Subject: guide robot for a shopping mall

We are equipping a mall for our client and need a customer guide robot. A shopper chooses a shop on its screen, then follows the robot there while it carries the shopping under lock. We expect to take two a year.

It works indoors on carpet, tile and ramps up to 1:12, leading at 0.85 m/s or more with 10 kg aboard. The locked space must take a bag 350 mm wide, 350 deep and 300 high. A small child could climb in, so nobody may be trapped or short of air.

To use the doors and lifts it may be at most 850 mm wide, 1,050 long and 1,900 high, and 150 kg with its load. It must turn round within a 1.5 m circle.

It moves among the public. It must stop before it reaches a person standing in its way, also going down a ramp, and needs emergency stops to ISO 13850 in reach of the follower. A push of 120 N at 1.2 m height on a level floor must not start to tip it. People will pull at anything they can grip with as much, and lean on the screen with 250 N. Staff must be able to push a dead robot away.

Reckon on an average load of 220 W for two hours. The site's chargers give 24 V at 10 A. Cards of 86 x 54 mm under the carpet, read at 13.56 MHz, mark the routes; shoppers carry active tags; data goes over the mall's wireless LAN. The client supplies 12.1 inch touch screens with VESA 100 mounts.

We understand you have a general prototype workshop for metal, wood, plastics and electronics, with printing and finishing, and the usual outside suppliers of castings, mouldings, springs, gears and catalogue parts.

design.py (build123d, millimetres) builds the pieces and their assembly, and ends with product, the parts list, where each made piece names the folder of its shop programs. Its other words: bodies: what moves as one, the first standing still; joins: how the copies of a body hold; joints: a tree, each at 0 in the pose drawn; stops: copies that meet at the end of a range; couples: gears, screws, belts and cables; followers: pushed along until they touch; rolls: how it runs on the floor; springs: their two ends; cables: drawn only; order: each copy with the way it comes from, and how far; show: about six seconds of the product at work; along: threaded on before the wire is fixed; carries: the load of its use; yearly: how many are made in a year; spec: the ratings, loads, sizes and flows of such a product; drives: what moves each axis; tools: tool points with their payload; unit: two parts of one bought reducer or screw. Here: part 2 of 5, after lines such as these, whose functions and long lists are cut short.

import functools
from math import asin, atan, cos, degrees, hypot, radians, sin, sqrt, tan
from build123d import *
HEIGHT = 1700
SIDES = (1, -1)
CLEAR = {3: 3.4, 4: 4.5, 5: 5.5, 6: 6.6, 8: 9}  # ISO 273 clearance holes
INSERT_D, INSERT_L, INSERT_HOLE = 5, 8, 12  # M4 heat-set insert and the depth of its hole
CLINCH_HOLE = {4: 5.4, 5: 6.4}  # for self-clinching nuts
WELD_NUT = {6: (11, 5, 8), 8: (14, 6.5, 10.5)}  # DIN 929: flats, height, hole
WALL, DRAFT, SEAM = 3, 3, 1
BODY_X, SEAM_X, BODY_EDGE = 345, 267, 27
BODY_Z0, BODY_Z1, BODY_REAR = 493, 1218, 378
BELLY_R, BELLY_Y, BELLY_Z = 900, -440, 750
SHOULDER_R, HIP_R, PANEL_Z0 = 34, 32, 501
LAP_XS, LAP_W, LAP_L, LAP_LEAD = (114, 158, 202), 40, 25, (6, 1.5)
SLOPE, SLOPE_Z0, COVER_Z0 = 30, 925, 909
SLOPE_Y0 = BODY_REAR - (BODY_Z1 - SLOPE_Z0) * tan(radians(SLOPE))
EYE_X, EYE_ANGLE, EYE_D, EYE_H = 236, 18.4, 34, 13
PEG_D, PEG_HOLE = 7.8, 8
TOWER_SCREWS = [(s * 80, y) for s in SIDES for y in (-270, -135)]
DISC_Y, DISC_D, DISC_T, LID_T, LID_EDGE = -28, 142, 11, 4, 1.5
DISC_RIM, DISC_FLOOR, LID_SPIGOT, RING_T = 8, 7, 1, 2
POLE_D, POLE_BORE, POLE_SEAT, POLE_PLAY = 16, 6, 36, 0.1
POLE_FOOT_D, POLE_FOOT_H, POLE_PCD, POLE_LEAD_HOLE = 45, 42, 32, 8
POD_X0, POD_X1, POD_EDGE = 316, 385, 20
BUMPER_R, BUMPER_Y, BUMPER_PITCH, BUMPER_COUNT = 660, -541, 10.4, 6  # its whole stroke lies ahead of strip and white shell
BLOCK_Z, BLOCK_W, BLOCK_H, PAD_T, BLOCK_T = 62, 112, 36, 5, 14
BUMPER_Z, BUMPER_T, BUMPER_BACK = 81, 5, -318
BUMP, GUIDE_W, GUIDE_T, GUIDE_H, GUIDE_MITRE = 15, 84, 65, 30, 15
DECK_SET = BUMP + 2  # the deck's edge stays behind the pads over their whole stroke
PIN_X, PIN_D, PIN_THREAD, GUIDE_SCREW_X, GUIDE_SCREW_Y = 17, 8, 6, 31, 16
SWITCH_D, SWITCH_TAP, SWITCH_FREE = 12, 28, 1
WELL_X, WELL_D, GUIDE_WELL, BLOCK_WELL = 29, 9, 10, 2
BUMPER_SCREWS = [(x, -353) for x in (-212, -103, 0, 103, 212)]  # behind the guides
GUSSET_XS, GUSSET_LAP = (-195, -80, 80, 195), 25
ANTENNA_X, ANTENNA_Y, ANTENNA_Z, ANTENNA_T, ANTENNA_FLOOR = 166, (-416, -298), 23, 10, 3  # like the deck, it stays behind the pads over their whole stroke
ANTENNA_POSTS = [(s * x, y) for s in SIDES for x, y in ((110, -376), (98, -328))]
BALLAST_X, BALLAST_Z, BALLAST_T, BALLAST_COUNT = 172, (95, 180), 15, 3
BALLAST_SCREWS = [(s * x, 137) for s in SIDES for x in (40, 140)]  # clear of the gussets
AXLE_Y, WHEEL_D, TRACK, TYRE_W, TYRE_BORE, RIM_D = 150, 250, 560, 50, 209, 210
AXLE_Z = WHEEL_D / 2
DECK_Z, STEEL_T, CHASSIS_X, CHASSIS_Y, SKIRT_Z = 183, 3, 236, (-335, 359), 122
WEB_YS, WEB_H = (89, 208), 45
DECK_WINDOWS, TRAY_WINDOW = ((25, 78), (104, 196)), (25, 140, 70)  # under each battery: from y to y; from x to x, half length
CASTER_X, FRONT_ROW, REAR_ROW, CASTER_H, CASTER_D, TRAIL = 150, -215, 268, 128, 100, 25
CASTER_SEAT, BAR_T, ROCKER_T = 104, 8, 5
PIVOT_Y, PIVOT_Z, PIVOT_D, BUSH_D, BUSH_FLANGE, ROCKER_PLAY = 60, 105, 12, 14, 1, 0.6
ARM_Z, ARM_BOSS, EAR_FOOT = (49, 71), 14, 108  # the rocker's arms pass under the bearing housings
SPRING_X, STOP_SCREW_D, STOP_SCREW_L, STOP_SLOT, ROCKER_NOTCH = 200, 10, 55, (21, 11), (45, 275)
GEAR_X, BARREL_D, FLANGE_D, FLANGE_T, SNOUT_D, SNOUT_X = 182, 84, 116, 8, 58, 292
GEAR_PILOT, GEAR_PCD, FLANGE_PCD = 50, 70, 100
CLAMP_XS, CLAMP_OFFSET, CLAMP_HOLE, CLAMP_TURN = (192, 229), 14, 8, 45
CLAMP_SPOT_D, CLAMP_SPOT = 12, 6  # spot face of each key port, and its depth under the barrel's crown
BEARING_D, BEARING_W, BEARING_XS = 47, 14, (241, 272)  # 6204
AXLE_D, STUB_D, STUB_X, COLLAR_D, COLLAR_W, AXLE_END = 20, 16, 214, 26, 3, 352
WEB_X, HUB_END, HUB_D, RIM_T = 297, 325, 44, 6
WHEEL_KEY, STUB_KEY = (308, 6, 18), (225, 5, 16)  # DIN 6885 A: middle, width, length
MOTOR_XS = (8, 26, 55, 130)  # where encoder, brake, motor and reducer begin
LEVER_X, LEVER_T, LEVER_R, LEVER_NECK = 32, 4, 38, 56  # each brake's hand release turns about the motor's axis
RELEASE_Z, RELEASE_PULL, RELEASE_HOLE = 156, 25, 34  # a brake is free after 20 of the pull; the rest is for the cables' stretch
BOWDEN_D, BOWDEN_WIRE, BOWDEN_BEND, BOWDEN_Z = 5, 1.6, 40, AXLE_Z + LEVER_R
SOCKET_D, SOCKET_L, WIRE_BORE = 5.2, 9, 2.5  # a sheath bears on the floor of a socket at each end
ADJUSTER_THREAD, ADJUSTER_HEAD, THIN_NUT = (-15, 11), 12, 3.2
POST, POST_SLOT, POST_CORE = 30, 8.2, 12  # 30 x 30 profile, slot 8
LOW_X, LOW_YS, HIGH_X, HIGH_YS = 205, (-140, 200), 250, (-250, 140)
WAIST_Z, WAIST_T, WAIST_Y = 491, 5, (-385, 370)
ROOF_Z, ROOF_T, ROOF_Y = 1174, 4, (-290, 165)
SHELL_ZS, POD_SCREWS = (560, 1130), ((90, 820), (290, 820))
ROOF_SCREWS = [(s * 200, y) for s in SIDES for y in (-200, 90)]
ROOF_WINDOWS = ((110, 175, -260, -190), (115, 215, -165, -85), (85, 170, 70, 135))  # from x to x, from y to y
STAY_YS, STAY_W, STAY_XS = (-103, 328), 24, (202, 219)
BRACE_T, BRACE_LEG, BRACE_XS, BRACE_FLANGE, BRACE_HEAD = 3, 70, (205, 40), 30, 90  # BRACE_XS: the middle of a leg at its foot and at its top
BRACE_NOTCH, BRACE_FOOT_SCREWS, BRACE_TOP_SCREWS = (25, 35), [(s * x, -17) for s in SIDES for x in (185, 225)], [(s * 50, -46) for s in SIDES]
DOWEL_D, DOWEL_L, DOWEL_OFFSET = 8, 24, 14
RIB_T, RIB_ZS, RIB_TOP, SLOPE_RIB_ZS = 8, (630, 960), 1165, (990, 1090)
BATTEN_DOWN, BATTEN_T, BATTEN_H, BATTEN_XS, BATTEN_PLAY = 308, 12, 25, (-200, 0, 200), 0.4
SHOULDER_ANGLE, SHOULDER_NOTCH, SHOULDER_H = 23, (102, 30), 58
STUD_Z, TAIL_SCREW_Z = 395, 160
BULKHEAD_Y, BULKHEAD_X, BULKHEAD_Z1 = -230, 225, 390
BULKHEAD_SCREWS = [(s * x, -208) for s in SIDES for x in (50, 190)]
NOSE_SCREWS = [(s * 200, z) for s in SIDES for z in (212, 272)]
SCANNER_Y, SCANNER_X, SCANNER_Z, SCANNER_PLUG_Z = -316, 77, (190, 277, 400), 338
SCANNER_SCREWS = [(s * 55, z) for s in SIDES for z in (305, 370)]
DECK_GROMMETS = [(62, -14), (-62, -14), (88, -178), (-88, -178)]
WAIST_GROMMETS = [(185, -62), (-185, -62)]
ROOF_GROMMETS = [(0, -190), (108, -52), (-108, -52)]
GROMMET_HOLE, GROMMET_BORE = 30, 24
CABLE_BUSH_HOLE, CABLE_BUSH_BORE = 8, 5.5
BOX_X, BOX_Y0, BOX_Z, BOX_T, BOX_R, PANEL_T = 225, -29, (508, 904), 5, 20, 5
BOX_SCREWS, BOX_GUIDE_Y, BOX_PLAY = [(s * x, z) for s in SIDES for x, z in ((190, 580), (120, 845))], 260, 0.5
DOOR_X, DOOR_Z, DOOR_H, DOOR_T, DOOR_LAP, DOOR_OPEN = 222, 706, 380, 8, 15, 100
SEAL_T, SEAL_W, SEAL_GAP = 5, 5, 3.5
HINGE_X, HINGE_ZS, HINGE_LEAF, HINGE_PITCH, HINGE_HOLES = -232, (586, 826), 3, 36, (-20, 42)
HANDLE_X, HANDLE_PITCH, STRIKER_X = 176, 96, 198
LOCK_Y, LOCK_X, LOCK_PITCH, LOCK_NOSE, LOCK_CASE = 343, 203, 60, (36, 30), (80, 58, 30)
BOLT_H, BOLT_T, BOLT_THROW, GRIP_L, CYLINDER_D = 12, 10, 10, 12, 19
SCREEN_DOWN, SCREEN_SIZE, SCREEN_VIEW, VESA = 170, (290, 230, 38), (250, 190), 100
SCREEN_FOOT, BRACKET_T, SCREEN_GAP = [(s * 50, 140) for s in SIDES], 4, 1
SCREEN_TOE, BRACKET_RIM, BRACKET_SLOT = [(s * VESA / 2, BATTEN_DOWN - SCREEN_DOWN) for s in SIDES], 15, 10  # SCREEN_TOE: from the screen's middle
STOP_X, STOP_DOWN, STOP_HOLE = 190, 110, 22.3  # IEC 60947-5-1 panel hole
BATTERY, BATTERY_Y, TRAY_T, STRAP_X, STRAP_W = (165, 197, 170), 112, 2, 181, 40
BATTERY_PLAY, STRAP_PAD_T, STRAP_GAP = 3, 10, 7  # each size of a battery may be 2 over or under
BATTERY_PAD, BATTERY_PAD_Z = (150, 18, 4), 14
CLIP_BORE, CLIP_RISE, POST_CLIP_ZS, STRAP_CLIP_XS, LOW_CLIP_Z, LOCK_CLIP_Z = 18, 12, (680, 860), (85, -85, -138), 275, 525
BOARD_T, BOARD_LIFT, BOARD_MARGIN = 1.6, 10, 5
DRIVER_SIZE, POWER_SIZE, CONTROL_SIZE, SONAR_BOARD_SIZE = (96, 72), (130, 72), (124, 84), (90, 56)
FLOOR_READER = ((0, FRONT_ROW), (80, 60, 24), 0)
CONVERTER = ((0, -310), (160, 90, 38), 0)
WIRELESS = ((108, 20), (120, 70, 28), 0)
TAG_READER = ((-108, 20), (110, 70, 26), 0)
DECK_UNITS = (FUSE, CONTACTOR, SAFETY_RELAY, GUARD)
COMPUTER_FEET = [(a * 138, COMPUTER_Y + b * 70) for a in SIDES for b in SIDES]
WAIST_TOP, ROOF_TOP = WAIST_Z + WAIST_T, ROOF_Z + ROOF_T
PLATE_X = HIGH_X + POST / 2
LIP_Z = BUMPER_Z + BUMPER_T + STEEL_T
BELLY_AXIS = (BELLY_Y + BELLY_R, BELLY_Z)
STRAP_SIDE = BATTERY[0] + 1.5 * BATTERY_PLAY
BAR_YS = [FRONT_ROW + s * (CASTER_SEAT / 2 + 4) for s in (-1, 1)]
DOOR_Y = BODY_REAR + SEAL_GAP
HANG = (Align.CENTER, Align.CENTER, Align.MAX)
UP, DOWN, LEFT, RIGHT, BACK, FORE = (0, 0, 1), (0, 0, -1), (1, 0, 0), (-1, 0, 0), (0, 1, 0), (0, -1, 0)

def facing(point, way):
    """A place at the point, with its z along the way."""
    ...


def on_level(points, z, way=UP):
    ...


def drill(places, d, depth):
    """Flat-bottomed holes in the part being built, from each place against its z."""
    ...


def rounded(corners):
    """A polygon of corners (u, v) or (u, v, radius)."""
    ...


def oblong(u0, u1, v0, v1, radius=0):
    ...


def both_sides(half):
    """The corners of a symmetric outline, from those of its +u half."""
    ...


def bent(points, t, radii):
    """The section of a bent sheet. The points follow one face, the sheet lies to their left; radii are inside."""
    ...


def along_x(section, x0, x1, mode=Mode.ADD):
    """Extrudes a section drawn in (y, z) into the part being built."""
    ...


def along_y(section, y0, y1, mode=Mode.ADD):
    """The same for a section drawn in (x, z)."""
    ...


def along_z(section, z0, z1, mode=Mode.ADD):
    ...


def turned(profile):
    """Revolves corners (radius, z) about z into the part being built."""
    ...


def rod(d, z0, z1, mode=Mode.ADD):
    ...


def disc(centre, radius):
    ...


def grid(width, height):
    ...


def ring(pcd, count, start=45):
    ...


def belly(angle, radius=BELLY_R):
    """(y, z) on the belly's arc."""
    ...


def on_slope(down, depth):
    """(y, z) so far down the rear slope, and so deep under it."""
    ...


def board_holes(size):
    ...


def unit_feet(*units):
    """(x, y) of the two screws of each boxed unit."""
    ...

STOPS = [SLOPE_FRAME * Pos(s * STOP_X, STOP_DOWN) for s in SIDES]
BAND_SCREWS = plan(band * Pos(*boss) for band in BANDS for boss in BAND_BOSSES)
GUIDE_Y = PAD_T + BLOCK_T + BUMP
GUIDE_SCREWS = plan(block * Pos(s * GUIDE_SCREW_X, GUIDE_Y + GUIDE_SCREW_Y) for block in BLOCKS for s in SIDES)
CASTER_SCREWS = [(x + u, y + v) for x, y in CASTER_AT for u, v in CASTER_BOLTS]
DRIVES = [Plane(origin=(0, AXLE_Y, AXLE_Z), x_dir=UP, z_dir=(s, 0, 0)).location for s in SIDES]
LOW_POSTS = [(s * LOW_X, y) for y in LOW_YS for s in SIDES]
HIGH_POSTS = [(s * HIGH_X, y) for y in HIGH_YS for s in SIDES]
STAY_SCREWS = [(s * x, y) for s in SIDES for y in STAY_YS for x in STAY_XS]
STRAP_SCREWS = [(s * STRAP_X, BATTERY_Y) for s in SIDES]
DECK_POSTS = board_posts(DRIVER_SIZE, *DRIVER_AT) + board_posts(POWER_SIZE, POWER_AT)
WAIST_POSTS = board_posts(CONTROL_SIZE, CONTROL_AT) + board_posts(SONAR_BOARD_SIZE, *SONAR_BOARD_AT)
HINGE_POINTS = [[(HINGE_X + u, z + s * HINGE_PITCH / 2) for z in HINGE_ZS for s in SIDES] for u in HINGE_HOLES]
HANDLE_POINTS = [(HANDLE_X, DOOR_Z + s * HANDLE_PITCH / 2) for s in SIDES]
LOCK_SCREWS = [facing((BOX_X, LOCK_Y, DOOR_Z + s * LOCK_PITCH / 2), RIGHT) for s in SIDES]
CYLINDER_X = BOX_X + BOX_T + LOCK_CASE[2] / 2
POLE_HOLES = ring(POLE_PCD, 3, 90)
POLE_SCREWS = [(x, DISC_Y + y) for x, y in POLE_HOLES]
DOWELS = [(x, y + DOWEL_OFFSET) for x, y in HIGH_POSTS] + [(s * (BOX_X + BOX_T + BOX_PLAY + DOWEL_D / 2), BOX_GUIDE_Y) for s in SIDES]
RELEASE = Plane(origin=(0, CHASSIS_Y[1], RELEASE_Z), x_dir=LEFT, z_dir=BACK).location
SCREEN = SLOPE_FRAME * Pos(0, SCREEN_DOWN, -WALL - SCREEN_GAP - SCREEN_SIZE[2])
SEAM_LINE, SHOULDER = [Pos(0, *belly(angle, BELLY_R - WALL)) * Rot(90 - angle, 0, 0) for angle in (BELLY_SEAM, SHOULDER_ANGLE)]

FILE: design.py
def make_disc_lid():
    """Polished acrylic, which lets the tags' signal through."""
    spigot = DISC_D / 2 - DISC_RIM - 0.2
    with BuildPart() as lid:
        turned([(0, -LID_SPIGOT), (spigot, -LID_SPIGOT), (spigot, 0), (DISC_D / 2, 0), (DISC_D / 2, LID_T, LID_EDGE), (0, LID_T)])
    return lid.part


DISC_Z = HEIGHT - LID_T - DISC_T
POLE_Z = ROOF_TOP + POLE_FOOT_H - POLE_SEAT
POLE_L = DISC_Z + DISC_FLOOR - POLE_Z


def make_pole():
    """Hollow for the antenna's lead"""
    return tube(POLE_D, POLE_BORE, POLE_L)


def make_pole_foot():
    """The pole is bonded in with its full section, and the foot is screwed down from above"""
    r, seat, floor = POLE_FOOT_D / 2, (POLE_D + POLE_PLAY) / 2, POLE_FOOT_H - POLE_SEAT
    with BuildPart() as foot:
        turned([(POLE_LEAD_HOLE / 2, 0), (r, 0), (r, POLE_FOOT_H - 1), (r - 1, POLE_FOOT_H), (seat + 0.5, POLE_FOOT_H), (seat, POLE_FOOT_H - 0.5), (seat, floor),
                (POLE_LEAD_HOLE / 2, floor)])
        drill(on_level(POLE_HOLES, POLE_FOOT_H), CLEAR[5], POLE_FOOT_H)
    return foot.part


# ======== Chassis and running gear ========


def battery_windows(y0, y1):
    """Two openings that save weight, and that the batteries cover."""
    return [oblong(*sorted(s * x for x in TRAY_WINDOW[:2]), y0, y1, 15) for s in SIDES]


def make_chassis():
    front, rear = CHASSIS_Y
    lobe = AXLE_Z - FLANGE_D / 2 - 5
    with BuildPart() as chassis:
        # Deck and side flanges, deepened round the drives and the rocker's shaft
        along_y(bent([(CHASSIS_X, lobe), (CHASSIS_X, DECK_Z), (-CHASSIS_X, DECK_Z), (-CHASSIS_X, lobe)], STEEL_T, STEEL_T), front + 10, rear - 10)
        side = [(AXLE_Y + 45, lobe, 20), (AXLE_Y + 100, SKIRT_Z, 20), (rear - 10, SKIRT_Z, 8), (rear - 10, DECK_Z + 1), (front + 10, DECK_Z + 1),
                (front + 10, SKIRT_Z, 8), (PIVOT_Y - 45, SKIRT_Z, 20), (PIVOT_Y + 10, lobe, 20)]
        along_x(rounded(side), -CHASSIS_X, CHASSIS_X, Mode.INTERSECT)
        # Rear flange, and the front one with its lip for the bumper
        ends = [(rear, RELEASE_Z - 20), (rear, DECK_Z), (front, DECK_Z), (front, LIP_Z), (front - 32, LIP_Z)]
        along_x(bent(ends, STEEL_T, STEEL_T), 10 - CHASSIS_X, CHASSIS_X - 10)
        for points, d in ((LOW_POSTS, CLEAR[8]), (DECK_GROMMETS, GROMMET_HOLE), (STAY_SCREWS, CLEAR[5]), (DECK_POSTS, 3),
                          (unit_feet(*DECK_UNITS), CLINCH_HOLE[4]), (STRAP_SCREWS + BULKHEAD_SCREWS, CLINCH_HOLE[5])):
            drill(on_level(points, DECK_Z), d, STEEL_T)
        # Slots for the rocker's stop screws
        with BuildSketch(Plane.XY.offset(DECK_Z)):
            with Locations(*[(s * SPRING_X, REAR_ROW) for s in SIDES]):
                SlotOverall(*STOP_SLOT, rotation=90)
        extrude(amount=-STEEL_T, mode=Mode.SUBTRACT)
        for ys in DECK_WINDOWS:
            for window in battery_windows(*ys):
                along_z(window, DECK_Z - STEEL_T, DECK_Z, Mode.SUBTRACT)
        drill([RELEASE], STOP_HOLE, STEEL_T)
        drill(on_level(BUMPER_SCREWS, LIP_Z), CLINCH_HOLE[5], STEEL_T)
        drill([facing((x, front, z), FORE) for x, z in BALLAST_SCREWS], CLINCH_HOLE[5], STEEL_T)
        drill([facing((s * LOW_X, rear, TAIL_SCREW_Z), BACK) for s in SIDES], CLINCH_HOLE[4], STEEL_T)
        drill([drive * Pos(0, 0, CHASSIS_X) for drive in DRIVES], BARREL_D + 0.4, STEEL_T)
        drill([drive * Pos(u, v, CHASSIS_X) for drive in DRIVES for u, v in ring(FLANGE_PCD, 4)], WELD_NUT[6][2], STEEL_T)
        drill([facing((s * CHASSIS_X, PIVOT_Y, PIVOT_Z), (s, 0, 0)) for s in SIDES], CLEAR[6], STEEL_T)
    return chassis.part


INNER_X = CHASSIS_X - STEEL_T
EAR_X = INNER_X - BUSH_FLANGE - ROCKER_PLAY


def make_cross_web():
    """Welded under the deck before and behind the drives, so that the wheels stay upright."""
    top = DECK_Z - STEEL_T
    with BuildPart() as web:
        along_y(rounded(both_sides([(INNER_X, top - WEB_H), (INNER_X, top - 6), (INNER_X - 6, top)])), 0, STEEL_T)
        # The rear one holds the adjusters of the brakes' release cables; the lead of the release's contact passes both
        drill([facing((s * LEVER_X, 0, BOWDEN_Z), FORE) for s in SIDES], CLEAR[6], STEEL_T)
        drill([facing((0, 0, BOWDEN_Z), FORE)], CABLE_BUSH_HOLE, STEEL_T)
    return web.part


def make_gusset():
    """Leads a blow on the bumper from the front flange into the deck and the caster bar."""
    front, top, foot, bar_top = CHASSIS_Y[0] + STEEL_T, DECK_Z - STEEL_T, BUMPER_Z + BUMPER_T, CASTER_H + BAR_T
    side = [(front, foot), (BUMPER_BACK, foot), (BAR_YS[0], CASTER_H), (BAR_YS[0], bar_top), (BAR_YS[0] + GUSSET_LAP, bar_top), (BAR_YS[0] + GUSSET_LAP, top),
            (front + 6, top), (front, top - 6)]
    with BuildPart() as gusset:
        along_x(rounded(side), -STEEL_T / 2, STEEL_T / 2)
    return gusset.part


def make_ballast_plate():
    """Keeps the front casters down when someone pulls at the disc"""
    with BuildPart() as plate:
        along_y(oblong(-BALLAST_X, BALLAST_X, *BALLAST_Z, 5), 0, BALLAST_T)
        drill([facing((x, 0, z), FORE) for x, z in BALLAST_SCREWS], CLEAR[5], BALLAST_T)
    return plate.part


def make_caster_bar():
    with BuildPart() as bar:
        along_z(oblong(-INNER_X, INNER_X, *BAR_YS), CASTER_H, CASTER_H + BAR_T)
        drill(on_level(CASTER_SCREWS[:8], CASTER_H + BAR_T), 8, BAR_T)
        drill(on_level(unit_feet(FLOOR_READER), CASTER_H + BAR_T), 4, BAR_T)
    return bar.part


def make_rocker():
    """A plate for the rear casters; its ears are folded down, and run forward under the drives as arms."""
    y0, y1, top, (low, high), tip = REAR_ROW - CASTER_SEAT / 2, REAR_ROW + CASTER_SEAT / 2 + 2, CASTER_H + ROCKER_T, ARM_Z, PIVOT_Y - ARM_BOSS
    with BuildPart() as rocker:
        along_y(bent([(EAR_X, low), (EAR_X, top), (-EAR_X, top), (-EAR_X, low)], ROCKER_T, ROCKER_T + 1), tip, y1)
        side = [(y0, top + 1), (y0, PIVOT_Z, 12), (y0 - 18, high, 12), (AXLE_Y - 45, high, 15), (PIVOT_Y + 12, PIVOT_Z + ARM_BOSS, 12), (tip, PIVOT_Z + ARM_BOSS, 13),
                (tip, PIVOT_Z - 10, 12), (AXLE_Y - 55, low, 20), (y0 + 6, low, 20), (y0 + 34, EAR_FOOT, 12), (y1, EAR_FOOT, 6), (y1, top + 1)]
        along_x(rounded(side), -EAR_X, EAR_X, Mode.INTERSECT)
        # Room for the brakes' release knob
        along_z(oblong(-ROCKER_NOTCH[0], ROCKER_NOTCH[0], ROCKER_NOTCH[1], y1 + 20, 15), CASTER_H, CASTER_H + ROCKER_T, Mode.SUBTRACT)
        drill(on_level(CASTER_SCREWS[8:], CASTER_H + ROCKER_T), WELD_NUT[8][2], ROCKER_T)
        drill(on_level([(s * SPRING_X, REAR_ROW) for s in SIDES], CASTER_H + ROCKER_T), 8, ROCKER_T)
        drill([facing((s * EAR_X, PIVOT_Y, PIVOT_Z), (s, 0, 0)) for s in SIDES], BUSH_D, ROCKER_T)
    return rocker.part


def tapped_rod(d, length, thread, depth):
    """A length of bar, drilled and tapped at both ends."""
    with BuildPart() as bar:
        rod(d, 0, length)
        tap_holes([Pos(0, 0, length), Rot(180, 0, 0)], thread, depth)
    return bar.part


TAP_DRILL = {3: 2.5, 4: 3.3, 5: 4.2, 6: 5, 8: 6.8}
TAP_ROOM = 4  # drilled beyond a blind thread


def tap_holes(places, thread, depth):
    drill(places, thread, depth)
    drill(places, TAP_DRILL[thread], depth + TAP_ROOM)
    with Locations(*[place * Pos(0, 0, -depth - TAP_ROOM) for place in places]):
        Cone(0, TAP_DRILL[thread] / 2, TAP_DRILL[thread] / 2 / tan(radians(59)), align=HANG, mode=Mode.SUBTRACT)


SHAFT_L, SHAFT_TAP, STUD_D, STUD_L, STUD_TAP = 2 * INNER_X, 16, 12, CHASSIS_Y[1] - LOW_YS[1] - POST / 2, 12


def make_rocker_shaft():
    return tapped_rod(PIVOT_D, SHAFT_L, 6, SHAFT_TAP)


def make_tail_stud():
    return tapped_rod(STUD_D, STUD_L, 4, STUD_TAP)


def tube(outer, inner, length, edge=0.0):
    with BuildPart() as sleeve:
        rod(outer, 0, length)
        rod(inner, 0, length, Mode.SUBTRACT)
        if edge:
            chamfer(sleeve.edges().filter_by(GeomType.CIRCLE), edge)
    return sleeve.part


# Coil springs: outside diameter, wire, active coils, free length, fitted length
ROCKER_SPRING = (41, 3.5, 3.5, 53, DECK_Z - STEEL_T - CASTER_H - ROCKER_T)
BUMPER_SPRING = (8.2, 0.7, 10, 34, BLOCK_WELL + BUMP + GUIDE_WELL)
# Sleeves: outside, bore, length
SLEEVE_EDGE = 0.3
STOP_SLEEVE = (32, 10.2, 34)
INNER_SPACER = (COLLAR_D, AXLE_D + 0.1, BEARING_XS[1] - BEARING_XS[0] - BEARING_W)
OUTER_SPACER = (BEARING_D - 0.1, 41, INNER_SPACER[2])
CLIP_X = BEARING_XS[1] + BEARING_W
HUB_SPACER = (COLLAR_D, AXLE_D + 0.1, WEB_X - CLIP_X)
CLIP_D, CLIP_T, CLIP_GROOVE = 49.5, 1.75, 1.85  # DIN 472, 47 bore


def rocker_turn(behind, height, z):
    """The rocker's angle when a point so far behind its springs' seats, and so high over them, has come to the height z."""
    reach, rise = REAR_ROW + behind - PIVOT_Y, CASTER_H + ROCKER_T + height - PIVOT_Z
    return round(degrees(asin((z - PIVOT_Z) / hypot(reach, rise)) - atan(rise / reach)), 2)


# Up to the sleeves, the rear casters rise 14 when they trail and 11 when they lead; the foot of a ramp of 1:12 asks 12 and 8
ROCKER_SWING = rocker_turn(STOP_SLEEVE[0] / 2 - SLEEVE_EDGE, STOP_SLEEVE[2], DECK_Z - STEEL_T)
# Down to the stop screws' heads, they drop 5
ROCKER_DROOP = -rocker_turn(STOP_SLOT[1] / 2, STOP_SCREW_L, DECK_Z)


def make_rocker_spring():
    return tube(ROCKER_SPRING[0], ROCKER_SPRING[0] - 2 * ROCKER_SPRING[1], ROCKER_SPRING[4])


def make_bumper_spring():
    return tube(BUMPER_SPRING[0], BUMPER_SPRING[0] - 2 * BUMPER_SPRING[1], BUMPER_SPRING[4])


def make_stop_sleeve():
    return tube(*STOP_SLEEVE, SLEEVE_EDGE)


def make_inner_spacer():
    return tube(*INNER_SPACER, SLEEVE_EDGE)


def make_outer_spacer():
    return tube(*OUTER_SPACER, SLEEVE_EDGE)


def make_hub_spacer():
    return tube(*HUB_SPACER, SLEEVE_EDGE)


FLANGE_X = CHASSIS_X + FLANGE_T
SHOULDER_X = BEARING_XS[0] - COLLAR_W
CLAMP_PORTS = [Rot(0, 0, CLAMP_TURN) * facing((BARREL_D / 2, CLAMP_OFFSET, x), LEFT) for x in CLAMP_XS]
CLAMP_DEPTH = BARREL_D / 2 - CLAMP_OFFSET


def make_bearing_housing():
    """One bore takes both bearings; the other end centres the reducer."""
    barrel, snout, seat, pilot = BARREL_D / 2, SNOUT_D / 2, BEARING_D / 2, GEAR_PILOT / 2
    with BuildPart() as housing:
        turned([(pilot + 0.5, GEAR_X), (barrel - 1, GEAR_X), (barrel, GEAR_X + 1), (barrel, CHASSIS_X), (FLANGE_D / 2, CHASSIS_X), (FLANGE_D / 2, FLANGE_X),
                (snout, FLANGE_X, 0.8), (snout, SNOUT_X - 1), (snout - 1, SNOUT_X), (seat + 1, SNOUT_X), (seat, SNOUT_X - 1),
                (seat, CLIP_X + CLIP_GROOVE), (CLIP_D / 2, CLIP_X + CLIP_GROOVE), (CLIP_D / 2, CLIP_X), (seat, CLIP_X), (seat, BEARING_XS[0]),
                (OUTER_SPACER[1] / 2, BEARING_XS[0]), (OUTER_SPACER[1] / 2, SHOULDER_X), (pilot, SHOULDER_X), (pilot, GEAR_X + 0.5)])
        drill(on_level(ring(GEAR_PCD, 4, 0), FLANGE_X), CLEAR[5], FLANGE_X - GEAR_X)
        drill(on_level(ring(FLANGE_PCD, 4), FLANGE_X), CLEAR[6], FLANGE_T)
        # A key reaches the coupling's two clamp screws through these; they lie off centre, so each starts on a spot face
        drill(CLAMP_PORTS, CLAMP_SPOT_D, CLAMP_SPOT)
        drill(CLAMP_PORTS, CLAMP_HOLE, CLAMP_DEPTH)
    return housing.part


KEY_SINK = {5: 3, 6: 3.5}  # DIN 6885 depth in the shaft
WHEEL_SEAT, AXLE_THREAD, THREAD_RELIEF = AXLE_D - 0.03, 16, 4
THREAD_X = HUB_END - THREAD_RELIEF - 1


def key_outline(key):
    with BuildSketch() as outline:
        with Locations((0, key[0])):
            SlotOverall(key[2], key[1], rotation=90)
    return outline.sketch


def make_axle():
    stub, collar, journal, seat, thread = (STUB_D - 0.02) / 2, COLLAR_D / 2, AXLE_D / 2, WHEEL_SEAT / 2, AXLE_THREAD / 2
    with BuildPart() as axle:
        turned([(0, STUB_X), (stub - 0.8, STUB_X), (stub, STUB_X + 0.8), (stub, SHOULDER_X, 0.8), (collar, SHOULDER_X), (collar, BEARING_XS[0]),
                (journal, BEARING_XS[0]), (journal, CLIP_X), (seat, CLIP_X + 1), (seat, THREAD_X - 0.8), (seat - 0.8, THREAD_X), (thread - 1.4, THREAD_X),
                (thread - 1.4, THREAD_X + THREAD_RELIEF), (thread, THREAD_X + THREAD_RELIEF), (thread, AXLE_END - 1.4), (thread - 1.4, AXLE_END), (0, AXLE_END)])
        for key, d in ((WHEEL_KEY, AXLE_D), (STUB_KEY, STUB_D)):
            along_x(key_outline(key), d / 2 - KEY_SINK[key[1]], d, Mode.SUBTRACT)
    return axle.part


TYRE_X = (TRACK - TYRE_W) / 2
HUB_KEYWAY, HUB_HOLES, HUB_HOLE_D = AXLE_D / 2 + 2.8, ring(140, 8, 22.5), 25


def make_hub():
    """Dished, so that the outer bearing lies in the tyre's plane."""
    rim, outer, bore = RIM_D / 2, TYRE_X + TYRE_W, AXLE_D / 2
    with BuildPart() as hub:
        turned([(bore + 0.5, WEB_X), (rim - RIM_T, WEB_X, 3), (rim - RIM_T, TYRE_X), (rim - 1, TYRE_X), (rim, TYRE_X + 1), (rim, outer), (HUB_D / 2, outer, 3),
                (HUB_D / 2, HUB_END - 1), (HUB_D / 2 - 1, HUB_END), (bore, HUB_END), (bore, WEB_X + 0.5)])
        along_z(oblong(0, HUB_KEYWAY, -WHEEL_KEY[1] / 2, WHEEL_KEY[1] / 2), WEB_X, HUB_END, Mode.SUBTRACT)
        drill(on_level(HUB_HOLES, outer), HUB_HOLE_D, outer - WEB_X)
    return hub.part


# ======== Bumper ========


def make_bumper_deck():
    """The black plate over the blocks."""
    reach = BUMPER_R - DECK_SET
    turns = [radians(k * BUMPER_PITCH) for k in range(1, BUMPER_COUNT // 2 + 1)]
    front = [(reach * sin(turn), BUMPER_Y + BUMPER_R - reach * cos(turn)) for turn in turns]
    tip = front[-1]
    half = [*front[:-1], (*tip, 4), (tip[0] - (BUMPER_BACK - tip[1]) * tan(turns[-1]), BUMPER_BACK, 4)]
    top = BUMPER_Z + BUMPER_T
    with BuildPart() as deck:
        along_z(rounded([(0, BUMPER_Y + DECK_SET), *both_sides(half)]), BUMPER_Z, top)
        drill(on_level(GUIDE_SCREWS + ANTENNA_POSTS, top), 4, BUMPER_T)
        drill(on_level(BUMPER_SCREWS, top), CLEAR[5], BUMPER_T)
    return deck.part


def make_bumper_pad():
    with BuildPart() as pad:
        along_y(oblong(-BLOCK_W / 2, BLOCK_W / 2, -BLOCK_H / 2, BLOCK_H / 2, 1.5), 0, PAD_T)
    return pad.part


BLOCK_HOLES = [facing((s * PIN_X, PAD_T + BLOCK_T, 0), BACK) for s in SIDES]
BLOCK_WELLS = [facing((s * WELL_X, PAD_T + BLOCK_T, 0), BACK) for s in SIDES]
GUIDE_TOP = BUMPER_Z - BLOCK_Z
GUIDE_HOLES = on_level([(s * GUIDE_SCREW_X, GUIDE_Y + GUIDE_SCREW_Y) for s in SIDES], GUIDE_TOP)
SWITCH_SEAT, SWITCH_CORE, PIN_BORE = facing((0, GUIDE_Y + GUIDE_T, 0), BACK), SWITCH_D - 1, PIN_D + 0.2
GUIDE_TAPER = GUIDE_T * tan(radians(GUIDE_MITRE))


def make_bumper_block():
    with BuildPart() as block:
        along_y(oblong(-BLOCK_W / 2, BLOCK_W / 2, -BLOCK_H / 2, BLOCK_H / 2), PAD_T, PAD_T + BLOCK_T)
        drill(BLOCK_HOLES, PIN_THREAD, BLOCK_T)
        drill(BLOCK_WELLS, WELL_D, BLOCK_WELL)
    return block.part


def make_bumper_guide():
    """The pins bear over its whole depth, so that a push on a block's end doesn't jam them"""
    with BuildPart() as guide:
        along_z(rounded(both_sides([(GUIDE_W / 2, GUIDE_Y), (GUIDE_W / 2 - GUIDE_TAPER, GUIDE_Y + GUIDE_T)])), GUIDE_TOP - GUIDE_H, GUIDE_TOP)
        drill([facing((s * PIN_X, GUIDE_Y, 0), FORE) for s in SIDES], PIN_BORE, GUIDE_T)
        drill([facing((s * WELL_X, GUIDE_Y, 0), FORE) for s in SIDES], WELL_D, GUIDE_WELL)
        drill([SWITCH_SEAT], SWITCH_CORE, GUIDE_T)
        drill([SWITCH_SEAT], SWITCH_D, SWITCH_TAP)
        drill(GUIDE_HOLES, CLEAR[4], GUIDE_H)
    return guide.part


def antenna_outline(inset):
    return oblong(inset - ANTENNA_X, ANTENNA_X - inset, ANTENNA_Y[0] + inset, ANTENNA_Y[1] - inset, 16 - inset)


ANTENNA_RIM = 5


def make_antenna_tray():
    floor = ANTENNA_Z + ANTENNA_FLOOR
    with BuildPart() as tray:
        along_z(antenna_outline(0), ANTENNA_Z, ANTENNA_Z + ANTENNA_T)
        along_z(antenna_outline(ANTENNA_RIM), floor, ANTENNA_Z + ANTENNA_T, Mode.SUBTRACT)
        drill(on_level(ANTENNA_POSTS, floor), CLEAR[4], ANTENNA_FLOOR)
    return tray.part


# ======== Frame and brackets ========

POST_TAP, LOW_L, HIGH_L = 22, WAIST_Z - DECK_Z, ROOF_Z - WAIST_TOP
LOW_CROSS = [facing((0, POST / 2, STUD_Z - DECK_Z), BACK)]
HIGH_CROSS = [facing((POST / 2, 0, z - WAIST_TOP), LEFT) for z in SHELL_ZS]
POST_LIP, SLOT_WIDE = 2.2, 16.5


def post_outline():
    face, core = POST / 2, POST_CORE / 2
    half = [(core, core - 1.75), (SLOT_WIDE / 2 + 1.75, SLOT_WIDE / 2), (face - POST_LIP, SLOT_WIDE / 2), (face - POST_LIP, POST_SLOT / 2),
            (face, POST_SLOT / 2), (face, face - 1.5)]
    side = [(x, -y) for x, y in reversed(half)] + half
    return [*side, *[(-y, x) for x, y in side], *[(-x, -y) for x, y in side], *[(y, -x) for x, y in side]]


def make_post(length, cross_holes):
    with BuildPart() as post:
        along_z(rounded(post_outline()), 0, length)
        rod(TAP_DRILL[8], 0, length, Mode.SUBTRACT)
        drill([Pos(0, 0, length), Rot(180, 0, 0)], 8, POST_TAP)
        drill(cross_holes, CLEAR[4], POST)
    return post.part


def make_low_post():
    return make_post(LOW_L, LOW_CROSS)


def make_high_post():
    return make_post(HIGH_L, HIGH_CROSS)

def make_waist_plate():
    with BuildPart() as plate:
        along_z(oblong(-PLATE_X, PLATE_X, *WAIST_Y, 12), WAIST_Z, WAIST_TOP)
        # Air rises through these to the computer
        for window in (oblong(-110, 110, 60, 175, 20), oblong(-100, 100, -125, -80, 20)):
            along_z(window, WAIST_Z, WAIST_TOP, Mode.SUBTRACT)
        for points, d in ((LOW_POSTS + HIGH_POSTS, CLEAR[8]), (BAND_SCREWS, CLEAR[4]), (WAIST_GROMMETS, GROMMET_HOLE), (WAIST_POSTS, 3),
                          (COMPUTER_FEET + unit_feet(CONVERTER), 4), (BRACE_FOOT_SCREWS, 5), (DOWELS, DOWEL_D)):
            drill(on_level(points, WAIST_TOP), d, WAIST_T)
    return plate.part


def make_roof_plate():
    with BuildPart() as plate:
        along_z(oblong(-PLATE_X, PLATE_X, *ROOF_Y, 6), ROOF_Z, ROOF_TOP)
        # Openings that save weight at the top
        for x0, x1, *ys in ROOF_WINDOWS:
            for s in SIDES:
                along_z(oblong(*sorted((s * x0, s * x1)), *ys, 20), ROOF_Z, ROOF_TOP, Mode.SUBTRACT)
        for points, d in ((HIGH_POSTS, CLEAR[8]), (TOWER_SCREWS, CLINCH_HOLE[4]), (ROOF_GROMMETS, GROMMET_HOLE), ([(0, DISC_Y)], CABLE_BUSH_HOLE),
                          (unit_feet(WIRELESS, TAG_READER), 4), (SCREEN_FOOT + POLE_SCREWS + ROOF_SCREWS, CLINCH_HOLE[5]), (BRACE_TOP_SCREWS, CLEAR[5])):
            drill(on_level(points, ROOF_TOP), d, ROOF_T)
    return plate.part


def make_brace():
    """An A-frame between the two plates, which keeps the high posts from swaying; the bag box is screwed to its legs, and the computer passes between them."""
    foot, knee, shoulder, head = WAIST_TOP + BRACE_T, WAIST_TOP + BRACE_FLANGE, ROOF_Z - BRACE_FLANGE, ROOF_Z - BRACE_HEAD
    (low, high), half = BRACE_XS, BRACE_LEG / 2
    crotch = high + (low - high) * (shoulder - head) / (shoulder - knee) - half
    line = [(BOX_Y0 + BRACE_FLANGE, foot), (BOX_Y0, foot), (BOX_Y0, ROOF_Z), (BOX_Y0 - BRACE_T - BRACE_FLANGE, ROOF_Z)]
    side = [(crotch, head, 15), (low - half, knee, 30), (low - half, WAIST_Z), (low + half, WAIST_Z), (low + half, knee, 30), (high + half, shoulder, 30),
            (high + half, ROOF_TOP), (BRACE_NOTCH[0], ROOF_TOP), (BRACE_NOTCH[0], ROOF_Z - BRACE_NOTCH[1], 10)]
    with BuildPart() as brace:
        along_x(bent(line, BRACE_T, BRACE_T), -PLATE_X, PLATE_X)
        along_y(rounded(both_sides(side)), BOX_Y0 - 2 * BRACE_FLANGE, BOX_Y0 + 2 * BRACE_FLANGE, Mode.INTERSECT)
        drill(on_level(BRACE_FOOT_SCREWS, foot), CLEAR[5], BRACE_T)
        drill(on_level(BRACE_TOP_SCREWS, ROOF_Z) + [facing((x, BOX_Y0, z), BACK) for x, z in BOX_SCREWS], CLINCH_HOLE[5], BRACE_T)
    return brace.part


def make_bulkhead():
    """Carries the scanner, and holds the nose by its liner."""
    wing = NOSE_SCREWS[1][1] + 18
    with BuildPart() as bulkhead:
        along_x(bent([(BULKHEAD_Y, BULKHEAD_Z1), (BULKHEAD_Y, DECK_Z), (BULKHEAD_Y + 32, DECK_Z)], STEEL_T, STEEL_T), -BULKHEAD_X, BULKHEAD_X)
        half = [(BULKHEAD_X, DECK_Z - 1), (BULKHEAD_X, wing, 10), (SCANNER_X + 30, wing, 15), (SCANNER_X, BULKHEAD_Z1, 10)]
        along_y(rounded(both_sides(half)), BULKHEAD_Y - 1, BULKHEAD_Y + 40, Mode.INTERSECT)
        drill(on_level(BULKHEAD_SCREWS, DECK_Z + STEEL_T), CLEAR[5], STEEL_T)
        for points, d in ((NOSE_SCREWS, CLINCH_HOLE[5]), (SCANNER_SCREWS, CLEAR[5]), ([(0, SCANNER_PLUG_Z)], GROMMET_HOLE)):
            drill([facing((x, BULKHEAD_Y, z), FORE) for x, z in points], d, STEEL_T)
    return bulkhead.part


def make_pod_stay():
    wall = POD_X1 - WALL
    with BuildPart() as stay:
        along_y(bent([(STAY_XS[0] - 10, 0), (wall, 0), (wall, 60)], STEEL_T, STEEL_T), -STAY_W / 2, STAY_W / 2)
        drill(on_level([(x, 0) for x in STAY_XS], STEEL_T), CLINCH_HOLE[5], STEEL_T)
    return stay.part


def make_battery_tray():
    half = BATTERY[1] / 2 + BATTERY_PLAY + TRAY_T
    with BuildPart() as tray:
        along_x(bent([(-half, 24), (-half, 0), (half, 0), (half, 24)], TRAY_T, TRAY_T), -STRAP_X - 8, STRAP_X + 8)
        for window in battery_windows(-TRAY_WINDOW[2], TRAY_WINDOW[2]):
            along_z(window, 0, TRAY_T, Mode.SUBTRACT)
        drill(on_level([(s * STRAP_X, 0) for s in SIDES], TRAY_T), CLEAR[5], TRAY_T)
    return tray.part


def make_battery_strap():
    side, top = STRAP_SIDE, BATTERY[2] + STRAP_GAP
    line = [(-STRAP_X - 8, 0), (-side, 0), (-side, top), (side, top), (side, 0), (STRAP_X + 8, 0)]
    with BuildPart() as strap:
        along_y(bent(line, TRAY_T, TRAY_T), -STRAP_W / 2, STRAP_W / 2)
        drill(on_level([(s * STRAP_X, 0) for s in SIDES], TRAY_T), CLEAR[5], TRAY_T)
    return strap.part


def make_strap_pad():
    """Closed-cell foam, drawn at its free thickness; the strap squeezes it onto the batteries."""
    with BuildPart() as pad:
        along_z(oblong(15 - BATTERY[0], BATTERY[0] - 15, -STRAP_W / 2, STRAP_W / 2, 3), -STRAP_PAD_T, 0)
    return pad.part


def make_battery_pad():
    """A strip of the same foam, drawn at its free thickness, which takes up the play round the batteries."""
    with BuildPart() as pad:
        with BuildSketch():
            RectangleRounded(*BATTERY_PAD[:2], 3)
        extrude(amount=BATTERY_PAD[2])
    return pad.part


def slope_y(z, depth):
    """y of the plane that lies so deep under the rear slope, at that height."""
    return SLOPE_Y0 + (BODY_Z1 - z) * tan(radians(SLOPE)) - depth / cos(radians(SLOPE))


def make_screen_bracket():
    """Spans from the roof plate to the slope batten. The slots in its foot and toe set the screen's gap to the cover."""
    depth, top = WALL + SCREEN_GAP + SCREEN_SIZE[2], ROOF_TOP + BRACKET_T
    low = (SCREEN * Pos(0, SCREEN_TOE[0][1] + BRACKET_RIM)).position.Z
    line = [(slope_y(low, depth), low), (slope_y(top, depth), top), (SCREEN_FOOT[0][1] - 18, top)]
    with BuildPart() as bracket:
        along_x(bent(line, BRACKET_T, BRACKET_T + 1), -VESA / 2 - BRACKET_RIM, VESA / 2 + BRACKET_RIM)
        drill([SCREEN * Pos(u, v) for u, v in grid(VESA, VESA)], CLEAR[4], BRACKET_T)  # VESA 100
        drill([SCREEN], 50, BRACKET_T)
        with BuildSketch(Plane.XY.offset(top)), Locations(*SCREEN_FOOT):
            SlotOverall(BRACKET_SLOT, CLEAR[5], rotation=90)
        extrude(amount=-BRACKET_T, mode=Mode.SUBTRACT)
        with BuildSketch(Plane(SCREEN)), Locations(*SCREEN_TOE):
            SlotOverall(BRACKET_SLOT, CLEAR[4], rotation=90)
        extrude(amount=-BRACKET_T, mode=Mode.SUBTRACT)
    return bracket.part


def make_front_rib():
    """Its curved edge is bonded to the front panel; above the seam, the roof cover's shoulder lies on it, and a batten is bonded into its notch."""
    y, front, low, high = HIGH_YS[0], BELLY_Y - 20, RIB_ZS[0] - 30, RIB_ZS[1] + 40
    side = [(front, low), (y + POST / 2, low, 12), (y + POST / 2, high, 12), (y - 50, RIB_TOP, 12), (front, RIB_TOP)]
    window = [(BELLY_Y + 55, low + 40, 30), (y - 35, low + 40, 30), (y - 35, high + 30, 30), (BELLY_Y + 85, high + 30, 15), (BELLY_Y + 55, high - 60, 30)]
    notch = [tuple((SHOULDER * Pos(0, v, w)).position)[1:] for v, w in both_sides([((RIB_T + BATTEN_PLAY) / 2, w) for w in (-BATTEN_H, WALL)])]
    with BuildPart() as rib:
        along_x(rounded(side), 0, RIB_T)
        along_x(disc(BELLY_AXIS, BELLY_R - WALL), 0, RIB_T, Mode.INTERSECT)
        for opening in (window, notch):
            along_x(rounded(opening), 0, RIB_T, Mode.SUBTRACT)
        along_x(disc(belly(EYE_ANGLE, BELLY_R - WALL), PEG_HOLE), 0, RIB_T, Mode.SUBTRACT)  # room for the eye dome's peg
        drill([facing((RIB_T, y, z), LEFT) for z in RIB_ZS], CLEAR[5] + 1, RIB_T)
    return rib.part


def make_slope_rib():
    """Bears the rear slope when a stop button is struck; the batten is bonded into its notch."""
    y, low, high, tip = HIGH_YS[1], SLOPE_RIB_ZS[0] - 20, SLOPE_RIB_ZS[1] + 20, STOPS[0].position.Z + 40
    end, notch, floor = BATTEN_DOWN + 18, (BATTEN_T + BATTEN_PLAY) / 2, WALL + BATTEN_H
    side = [(y - POST / 2, low, 8), (*on_slope(end, floor + 14), 8), (*on_slope(end, WALL), 3),
            *[on_slope(BATTEN_DOWN + s * notch, depth) for s in SIDES for depth in (WALL, floor)[::s]],
            (slope_y(tip, WALL), tip, 8), (y + POST, tip, 8), (y + POST / 2, high, 8), (y - POST / 2, high, 8)]
    window = [(y + 40, low + 20, 15), (*on_slope(BATTEN_DOWN - 25, floor + 10), 10), (*on_slope(STOP_DOWN, floor + 10), 15), (y + 40, high - 20, 15)]
    with BuildPart() as rib:
        along_x(rounded(side), 0, RIB_T)
        along_x(rounded(window), 0, RIB_T, Mode.SUBTRACT)
        drill([facing((RIB_T, y, z), LEFT) for z in SLOPE_RIB_ZS], CLEAR[5] + 1, RIB_T)
    return rib.part


BATTEN_X, BATTEN_BELLY = HIGH_X - POST / 2, SCREEN_GAP + SCREEN_SIZE[2]
BATTEN_HOLES = [Pos(x, 0) for x in BATTEN_XS] + [facing((x, 0, -BATTEN_BELLY), DOWN) for x, _ in SCREEN_TOE]


def make_slope_batten():
    """Stands on edge between the slope ribs; the roof cover's rear end is screwed to its outer edge, and the screen bracket's toe to its belly."""
    half = [(VESA / 2 + BRACKET_RIM, -BATTEN_BELLY), (BATTEN_X - 2 * RIB_T, -BATTEN_H), (BATTEN_X, -BATTEN_H), (BATTEN_X, 0)]
    with BuildPart() as batten:
        along_y(rounded(both_sides(half)), -BATTEN_T / 2, BATTEN_T / 2)
        drill(BATTEN_HOLES, INSERT_D, INSERT_HOLE)
    return batten.part


def make_shoulder_batten():
    """Spans the front ribs and bears both shoulders of the roof cover; it is cut away for the strip, and for the laps that slide past it."""
    (notch, floor), lap, deep = SHOULDER_NOTCH, [LAP_XS[1] + s * (LAP_W / 2 + 4) for s in SIDES], -2 * WALL
    half = [(notch + 15, -SHOULDER_H, 30), (BATTEN_X - 2 * RIB_T, -BATTEN_H, 15), (BATTEN_X, -BATTEN_H), (BATTEN_X, 0), (lap[0], 0), (lap[0], deep, 3), (lap[1], deep, 3),
            (lap[1], 0), (notch, 0), (notch, -floor, 5)]
    with BuildPart() as batten:
        along_y(rounded(both_sides(half)), -RIB_T / 2, RIB_T / 2)
    return batten.part


STANDOFF_D, STANDOFF_FOOT = 24, (40, 4)
LONG_STANDOFF, SHORT_STANDOFF = BODY_X - WALL - PLATE_X, POD_X1 - WALL - BODY_X
ROOF_SPACER = BODY_Z1 - WALL - ROOF_TOP


def make_standoff(length, through=False):
    """Its foot is bonded to a shell; its tip takes an insert, or a screw runs right through it."""
    foot, thick = STANDOFF_FOOT[0] / 2, STANDOFF_FOOT[1]
    with BuildPart() as standoff:
        turned([(0, -length), (foot, -length), (foot, thick - length), (STANDOFF_D / 2, thick - length, 3), (STANDOFF_D / 2, 0), (0, 0)])
        drill([Location()], *((CLEAR[5], length) if through else (INSERT_D, INSERT_HOLE)))
    return standoff.part


def make_long_standoff():
    return make_standoff(LONG_STANDOFF)


def make_short_standoff():
    return make_standoff(SHORT_STANDOFF)


def make_roof_spacer():
    return make_standoff(ROOF_SPACER, through=True)


# ======== Bag box ========

BOX_Y1 = BODY_REAR - PANEL_T


def make_box_wrap():
    line = [(BOX_Y1, BOX_Z[1]), (BOX_Y0, BOX_Z[1]), (BOX_Y0, BOX_Z[0]), (BOX_Y1, BOX_Z[0])]
    with BuildPart() as wrap:
        along_x(bent(line, BOX_T, BOX_R), -BOX_X, BOX_X)
        drill([facing((x, BOX_Y0, z), FORE) for x, z in BOX_SCREWS], CLEAR[5] + 1, BOX_T)
    return wrap.part


def make_box_side():
    with BuildPart() as side:
        along_x(rounded([(BOX_Y0, BOX_Z[0], BOX_R + BOX_T), (BOX_Y1, BOX_Z[0]), (BOX_Y1, BOX_Z[1]), (BOX_Y0, BOX_Z[1], BOX_R + BOX_T)]), BOX_X, BOX_X + BOX_T)
        # Breathing holes, since a small child would fit in the box
        drill([facing((BOX_X + BOX_T, BOX_Y0 + 70 + 20 * i, BOX_Z[1] - 50 - 20 * j), LEFT) for i in range(4) for j in range(3)], 8, BOX_T)
    return side.part


def make_lock_side():
    high, long = [size / 2 + 0.5 for size in LOCK_NOSE]
    with BuildPart() as side:
        add(make_box_side())
        along_x(oblong(LOCK_Y - long - GRIP_L - 1, LOCK_Y + long, DOOR_Z - high, DOOR_Z + high, 3), BOX_X, BOX_X + BOX_T, Mode.SUBTRACT)
        drill(LOCK_SCREWS, CLEAR[4], BOX_T)
    return side.part


def make_box_foot():
    """The box slides in on four of these."""
    with BuildPart() as foot:
        rod(36, 0, BOX_Z[0] - WAIST_TOP)
    return foot.part


def door_outline(inset):
    return oblong(inset - DOOR_X, DOOR_X - inset, DOOR_Z - DOOR_H / 2 + inset, DOOR_Z + DOOR_H / 2 - inset, 28 - inset)


def make_rear_panel():
    with BuildPart() as panel:
        along_y(oblong(-SEAM_X, SEAM_X, PANEL_Z0, COVER_Z0 - SEAM, 2), BOX_Y1, BODY_REAR)
        along_y(door_outline(DOOR_LAP), BOX_Y1, BODY_REAR, Mode.SUBTRACT)
        drill([facing((x, BODY_REAR, z), BACK) for x, z in HINGE_POINTS[0]], CLEAR[4], PANEL_T)
        drill([facing((CYLINDER_X, BODY_REAR, DOOR_Z), BACK)], CYLINDER_D + 1, PANEL_T)
    return panel.part


def make_hinge_angle():
    """Backs the hinges in the corner of panel and box; their screws go in from inside."""
    side = -BOX_X - BOX_T
    line = [(side, BOX_Y1 - 70), (side, BOX_Y1), (HINGE_X + HINGE_HOLES[0] - 10, BOX_Y1)]
    with BuildPart() as angle:
        along_z(bent(line, STEEL_T, STEEL_T), HINGE_ZS[0] - 2 * HINGE_PITCH, HINGE_ZS[1] + 2 * HINGE_PITCH)
        drill([facing((x, BOX_Y1, z), BACK) for x, z in HINGE_POINTS[0]], CLEAR[4], STEEL_T)
    return angle.part


def make_door_seal():
    """Soft open-cell foam against rattling, drawn at its free thickness; it leaves 12 N on the lock's bolt."""
    with BuildPart() as seal:
        along_y(door_outline((DOOR_LAP - SEAL_W) / 2) - door_outline((DOOR_LAP + SEAL_W) / 2), BODY_REAR, BODY_REAR + SEAL_T)
    return seal.part


DOOR_EDGE = 4


def make_door():
    with BuildPart() as door:
        along_y(door_outline(0), DOOR_Y, DOOR_Y + DOOR_T)
        fillet(door.faces().sort_by(Axis.Y)[-1].edges(), DOOR_EDGE)
        drill([facing((x, DOOR_Y + DOOR_T, z), BACK) for x, z in HINGE_POINTS[1] + HANDLE_POINTS], CLEAR[4], DOOR_T)
    return door.part


def make_striker():
    half, tip = HANDLE_PITCH / 2 + 10, LOCK_Y - 13
    with BuildPart() as striker:
        along_z(bent([(STRIKER_X, tip), (STRIKER_X, DOOR_Y), (HANDLE_X - 10, DOOR_Y)], TRAY_T, TRAY_T), DOOR_Z - half, DOOR_Z + half)
        side = [(DOOR_Y + 1, half), (DOOR_Y - 16, half, 5), (tip, 14, 5)]
        along_x(rounded([(y, DOOR_Z + s * z, *r) for s in SIDES for y, z, *r in side[::s]]), HANDLE_X - 20, STRIKER_X + 1, Mode.INTERSECT)
        # The bolt finds its slot if the door has dropped, or is pushed further in
        slot = oblong(LOCK_Y - BOLT_T / 2 - 0.3, LOCK_Y + BOLT_T / 2 + 2, DOOR_Z - BOLT_H / 2 - 3, DOOR_Z + BOLT_H / 2 + 3, 1)
        along_x(slot, STRIKER_X - TRAY_T, STRIKER_X, Mode.SUBTRACT)
        drill([facing((x, DOOR_Y, z), BACK) for x, z in HANDLE_POINTS], CLEAR[4], TRAY_T)
    return striker.part


# ======== Circuit boards ========


def make_board(size):
    with BuildPart() as board:
        along_z(oblong(-size[0] / 2, size[0] / 2, -size[1] / 2, size[1] / 2), 0, BOARD_T)
        drill(on_level(board_holes(size), BOARD_T), 3.2, BOARD_T)
    return board.part


def make_driver_board():
    return make_board(DRIVER_SIZE)


def make_power_board():
    return make_board(POWER_SIZE)


def make_control_board():
    return make_board(CONTROL_SIZE)


def make_sonar_board():
    return make_board(SONAR_BOARD_SIZE)


# ======== Bought parts, to their outside sizes ========

HEADS = {"ISO4762": {3: (5.5, 3), 4: (7, 4), 5: (8.5, 5), 6: (10, 6), 8: (13, 8)}, "ISO7380": {4: (7.6, 2.2), 5: (9.5, 2.75), 6: (10.5, 3.3), 8: (14, 4.4)}}


def hexagon(flats, z0, z1, mode=Mode.ADD):
    with BuildSketch() as outline:
        RegularPolygon(flats / 2, 6, major_radius=False)
    along_z(outline.sketch, z0, z1, mode)


@functools.cache
def make_screw(standard, d, length):
    head, height = HEADS[standard][d]
    crown = [(head / 2, 0.9 * height), (0.45 * head, height)] if standard == "ISO4762" else [(head / 2, 0.15 * height), (0.45 * head, 0.4 * height),
        (0.22 * head, height)]
    with BuildPart() as screw:
        turned([(0, -length), (0.4 * d, -length), (d / 2, 0.1 * d - length), (d / 2, 0), (head / 2, 0), *crown, (0, height)])
        hexagon(0.6 * d, 0.45 * height, height, Mode.SUBTRACT)
    return screw.part


def make_shoulder_screw(d, length, thread, tail):
    """ISO 7379; z = 0 is the shoulder."""
    head, height = {8: (13, 5.5), 10: (16, 7)}[d]
    with BuildPart() as screw:
        rod(thread, -tail, 0)
        rod(d - 0.02, 0, length)
        rod(head, length, length + height)
        hexagon(d / 2, length + 0.3 * height, length + height, Mode.SUBTRACT)
    return screw.part


def make_nut(d, flats, height, collar=0):
    with BuildPart() as nut:
        hexagon(flats, 0, height)
        if collar:
            rod(0.9 * flats, height, height + collar)
        rod(d, 0, height + collar, Mode.SUBTRACT)
    return nut.part


def make_clinch_nut(d):
    with BuildPart() as nut:
        rod(CLINCH_HOLE[d], -0.9, 0)
        rod({4: 7.9, 5: 8.7}[d], 0, 2)
        rod(d, -0.9, 2, Mode.SUBTRACT)
    return nut.part


def make_weld_nut(d):
    flats, height, hole = WELD_NUT[d]
    with BuildPart() as nut:
        hexagon(flats, 0, height)
        rod(hole - 0.08, -0.7, 0)
        rod(d, -0.7, height, Mode.SUBTRACT)
    return nut.part


def make_cable_clip():
    """The leads run along its y."""
    with BuildPart() as clip:
        along_z(oblong(-10, 10, -10, 10, 2), 0, 2)
        along_y(disc((0, CLIP_RISE), CLIP_BORE / 2 + 2) - disc((0, CLIP_RISE), CLIP_BORE / 2), -5, 5)
    return clip.part


def make_insert():
    with BuildPart() as insert:
        rod(INSERT_D, -INSERT_L, 0)
        rod(4, -INSERT_L, 0, Mode.SUBTRACT)
    return insert.part


def make_dowel():
    with BuildPart() as dowel:
        rod(DOWEL_D, 0, DOWEL_L)
        chamfer(dowel.edges().filter_by(GeomType.CIRCLE), 0.8)
    return dowel.part


def make_pillar(d, flats, length):
    """A hexagon spacer, with a stud below and a thread above."""
    with BuildPart() as pillar:
        hexagon(flats, 0, length)
        rod(d, -5, 0)
        rod(d, length - 2.2 * d, length, Mode.SUBTRACT)
    return pillar.part


def make_t_nut():
    """For slot 8; z = 0 is the post's face. Its sprung ball bears on the slot's floor, so that it stays where it is put."""
    with BuildPart() as nut:
        along_y(rounded(both_sides([(4.4, -8.4), (8, -4.8), (8, -POST_LIP), (4, -POST_LIP), (4, -0.6)])), -10, 10)
        with Locations((0, 6.5, 2 - (POST - POST_CORE) / 2)):
            Sphere(2)
        rod(5, -9, 0, Mode.SUBTRACT)
    return nut.part


def make_key(key, shaft_d):
    floor = shaft_d / 2 - KEY_SINK[key[1]]
    with BuildPart() as piece:
        along_x(key_outline(key), floor, floor + key[1])
    return piece.part


def make_circlip():
    with BuildPart() as clip:
        add(tube(CLIP_D, 42, CLIP_T))
        along_z(oblong(0, CLIP_D, -5, 5), 0, CLIP_T, Mode.SUBTRACT)
    return clip.part


def make_bush():
    with BuildPart() as bush:
        rod(BUSH_D + 0.06, -ROCKER_T, 0)
        rod(20, 0, BUSH_FLANGE)
        rod(PIVOT_D + 0.08, -ROCKER_T, BUSH_FLANGE, Mode.SUBTRACT)
    return bush.part


def make_grommet():
    grip = GROMMET_HOLE / 2 + 0.5
    with BuildPart() as grommet:
        turned([(GROMMET_BORE / 2, -9), (grip - 1.5, -9), (grip, -6), (grip, 0), (grip + 2, 0), (grip + 2, 2), (GROMMET_BORE / 2, 2, 1.5)])
    return grommet.part


def make_cable_bush():
    bore, grip = CABLE_BUSH_BORE / 2, CABLE_BUSH_HOLE / 2 + 0.05
    with BuildPart() as bush:
        turned([(bore, -ROOF_T), (grip - 0.4, -ROOF_T), (grip, 0.8 - ROOF_T), (grip, 0), (grip + 1.5, 0), (grip + 1.5, 2), (bore, 2, 0.8)])
    return bush.part


def make_tyre():
    """Its tread is drawn as fitted and dressed; its bore is 1 under the rim."""
    with BuildPart() as tyre:
        turned([(TYRE_BORE / 2, TYRE_X), (WHEEL_D / 2, TYRE_X, 10), (WHEEL_D / 2, TYRE_X + TYRE_W, 10), (TYRE_BORE / 2, TYRE_X + TYRE_W)])
    return tyre.part


def make_encoder():
    with BuildPart() as encoder:
        rod(50, *MOTOR_XS[:2])
        rod(10.2, MOTOR_XS[0] + 3, MOTOR_XS[1], Mode.SUBTRACT)
        along_z(oblong(20, 32, -9, 9), MOTOR_XS[0] + 4, MOTOR_XS[1] - 4)  # plug
    return encoder.part


def make_brake():
    with BuildPart() as brake:
        rod(70, *MOTOR_XS[1:3])
        rod(10.2, *MOTOR_XS[1:3], Mode.SUBTRACT)
        rod(55, MOTOR_XS[2] - 10, MOTOR_XS[2] - 5.8, Mode.SUBTRACT)
        along_z(disc((0, 0), 36) - disc((0, 0), LEVER_NECK / 2), LEVER_X - LEVER_T / 2, LEVER_X + LEVER_T / 2, Mode.SUBTRACT)
    return brake.part


def make_release_lever():
    """Turned either way, its ball ramps lift the brake off; the brake's springs turn it back."""
    with BuildPart() as lever:
        with BuildSketch(Plane.XY.offset(LEVER_X)):
            Circle(LEVER_NECK / 2 + 4)
            add(oblong(0, LEVER_R + 3, -5, 5, 3))
            Circle(LEVER_NECK / 2 + 0.05, mode=Mode.SUBTRACT)
        extrude(amount=LEVER_T / 2 - 0.05, both=True)
    return lever.part


YOKE_Z, BOWDEN_X = -41, 4.5
SHEATH_Z = YOKE_Z - 4  # the floor of the sockets in the knob's body


def make_release_body():
    with BuildPart() as body:
        add(make_panel_part([(15, 0), (15, 4), (0, 4)]))
        rod(17, YOKE_Z, YOKE_Z + 4 + RELEASE_PULL, Mode.SUBTRACT)
        rod(8.1, YOKE_Z, 4, Mode.SUBTRACT)
        rod(20, SHEATH_Z - SOCKET_L, SHEATH_Z)
        drill([Pos(s * BOWDEN_X, 0, SHEATH_Z) for s in SIDES], SOCKET_D, SOCKET_L)
        drill([Pos(s * BOWDEN_X, 0, YOKE_Z) for s in SIDES], WIRE_BORE, YOKE_Z - SHEATH_Z)
    return body.part


ADJUSTER_END = ADJUSTER_THREAD[1] + ADJUSTER_HEAD


def make_cable_adjuster():
    """z = 0 is the web's rear face. Two nuts lock it where it has taken up the cable's slack."""
    with BuildPart() as adjuster:
        rod(6, *ADJUSTER_THREAD)
        hexagon(8, ADJUSTER_THREAD[1], ADJUSTER_END)
        rod(WIRE_BORE, ADJUSTER_THREAD[0], ADJUSTER_END, Mode.SUBTRACT)
        drill([Pos(0, 0, ADJUSTER_END)], SOCKET_D, SOCKET_L)
    return adjuster.part
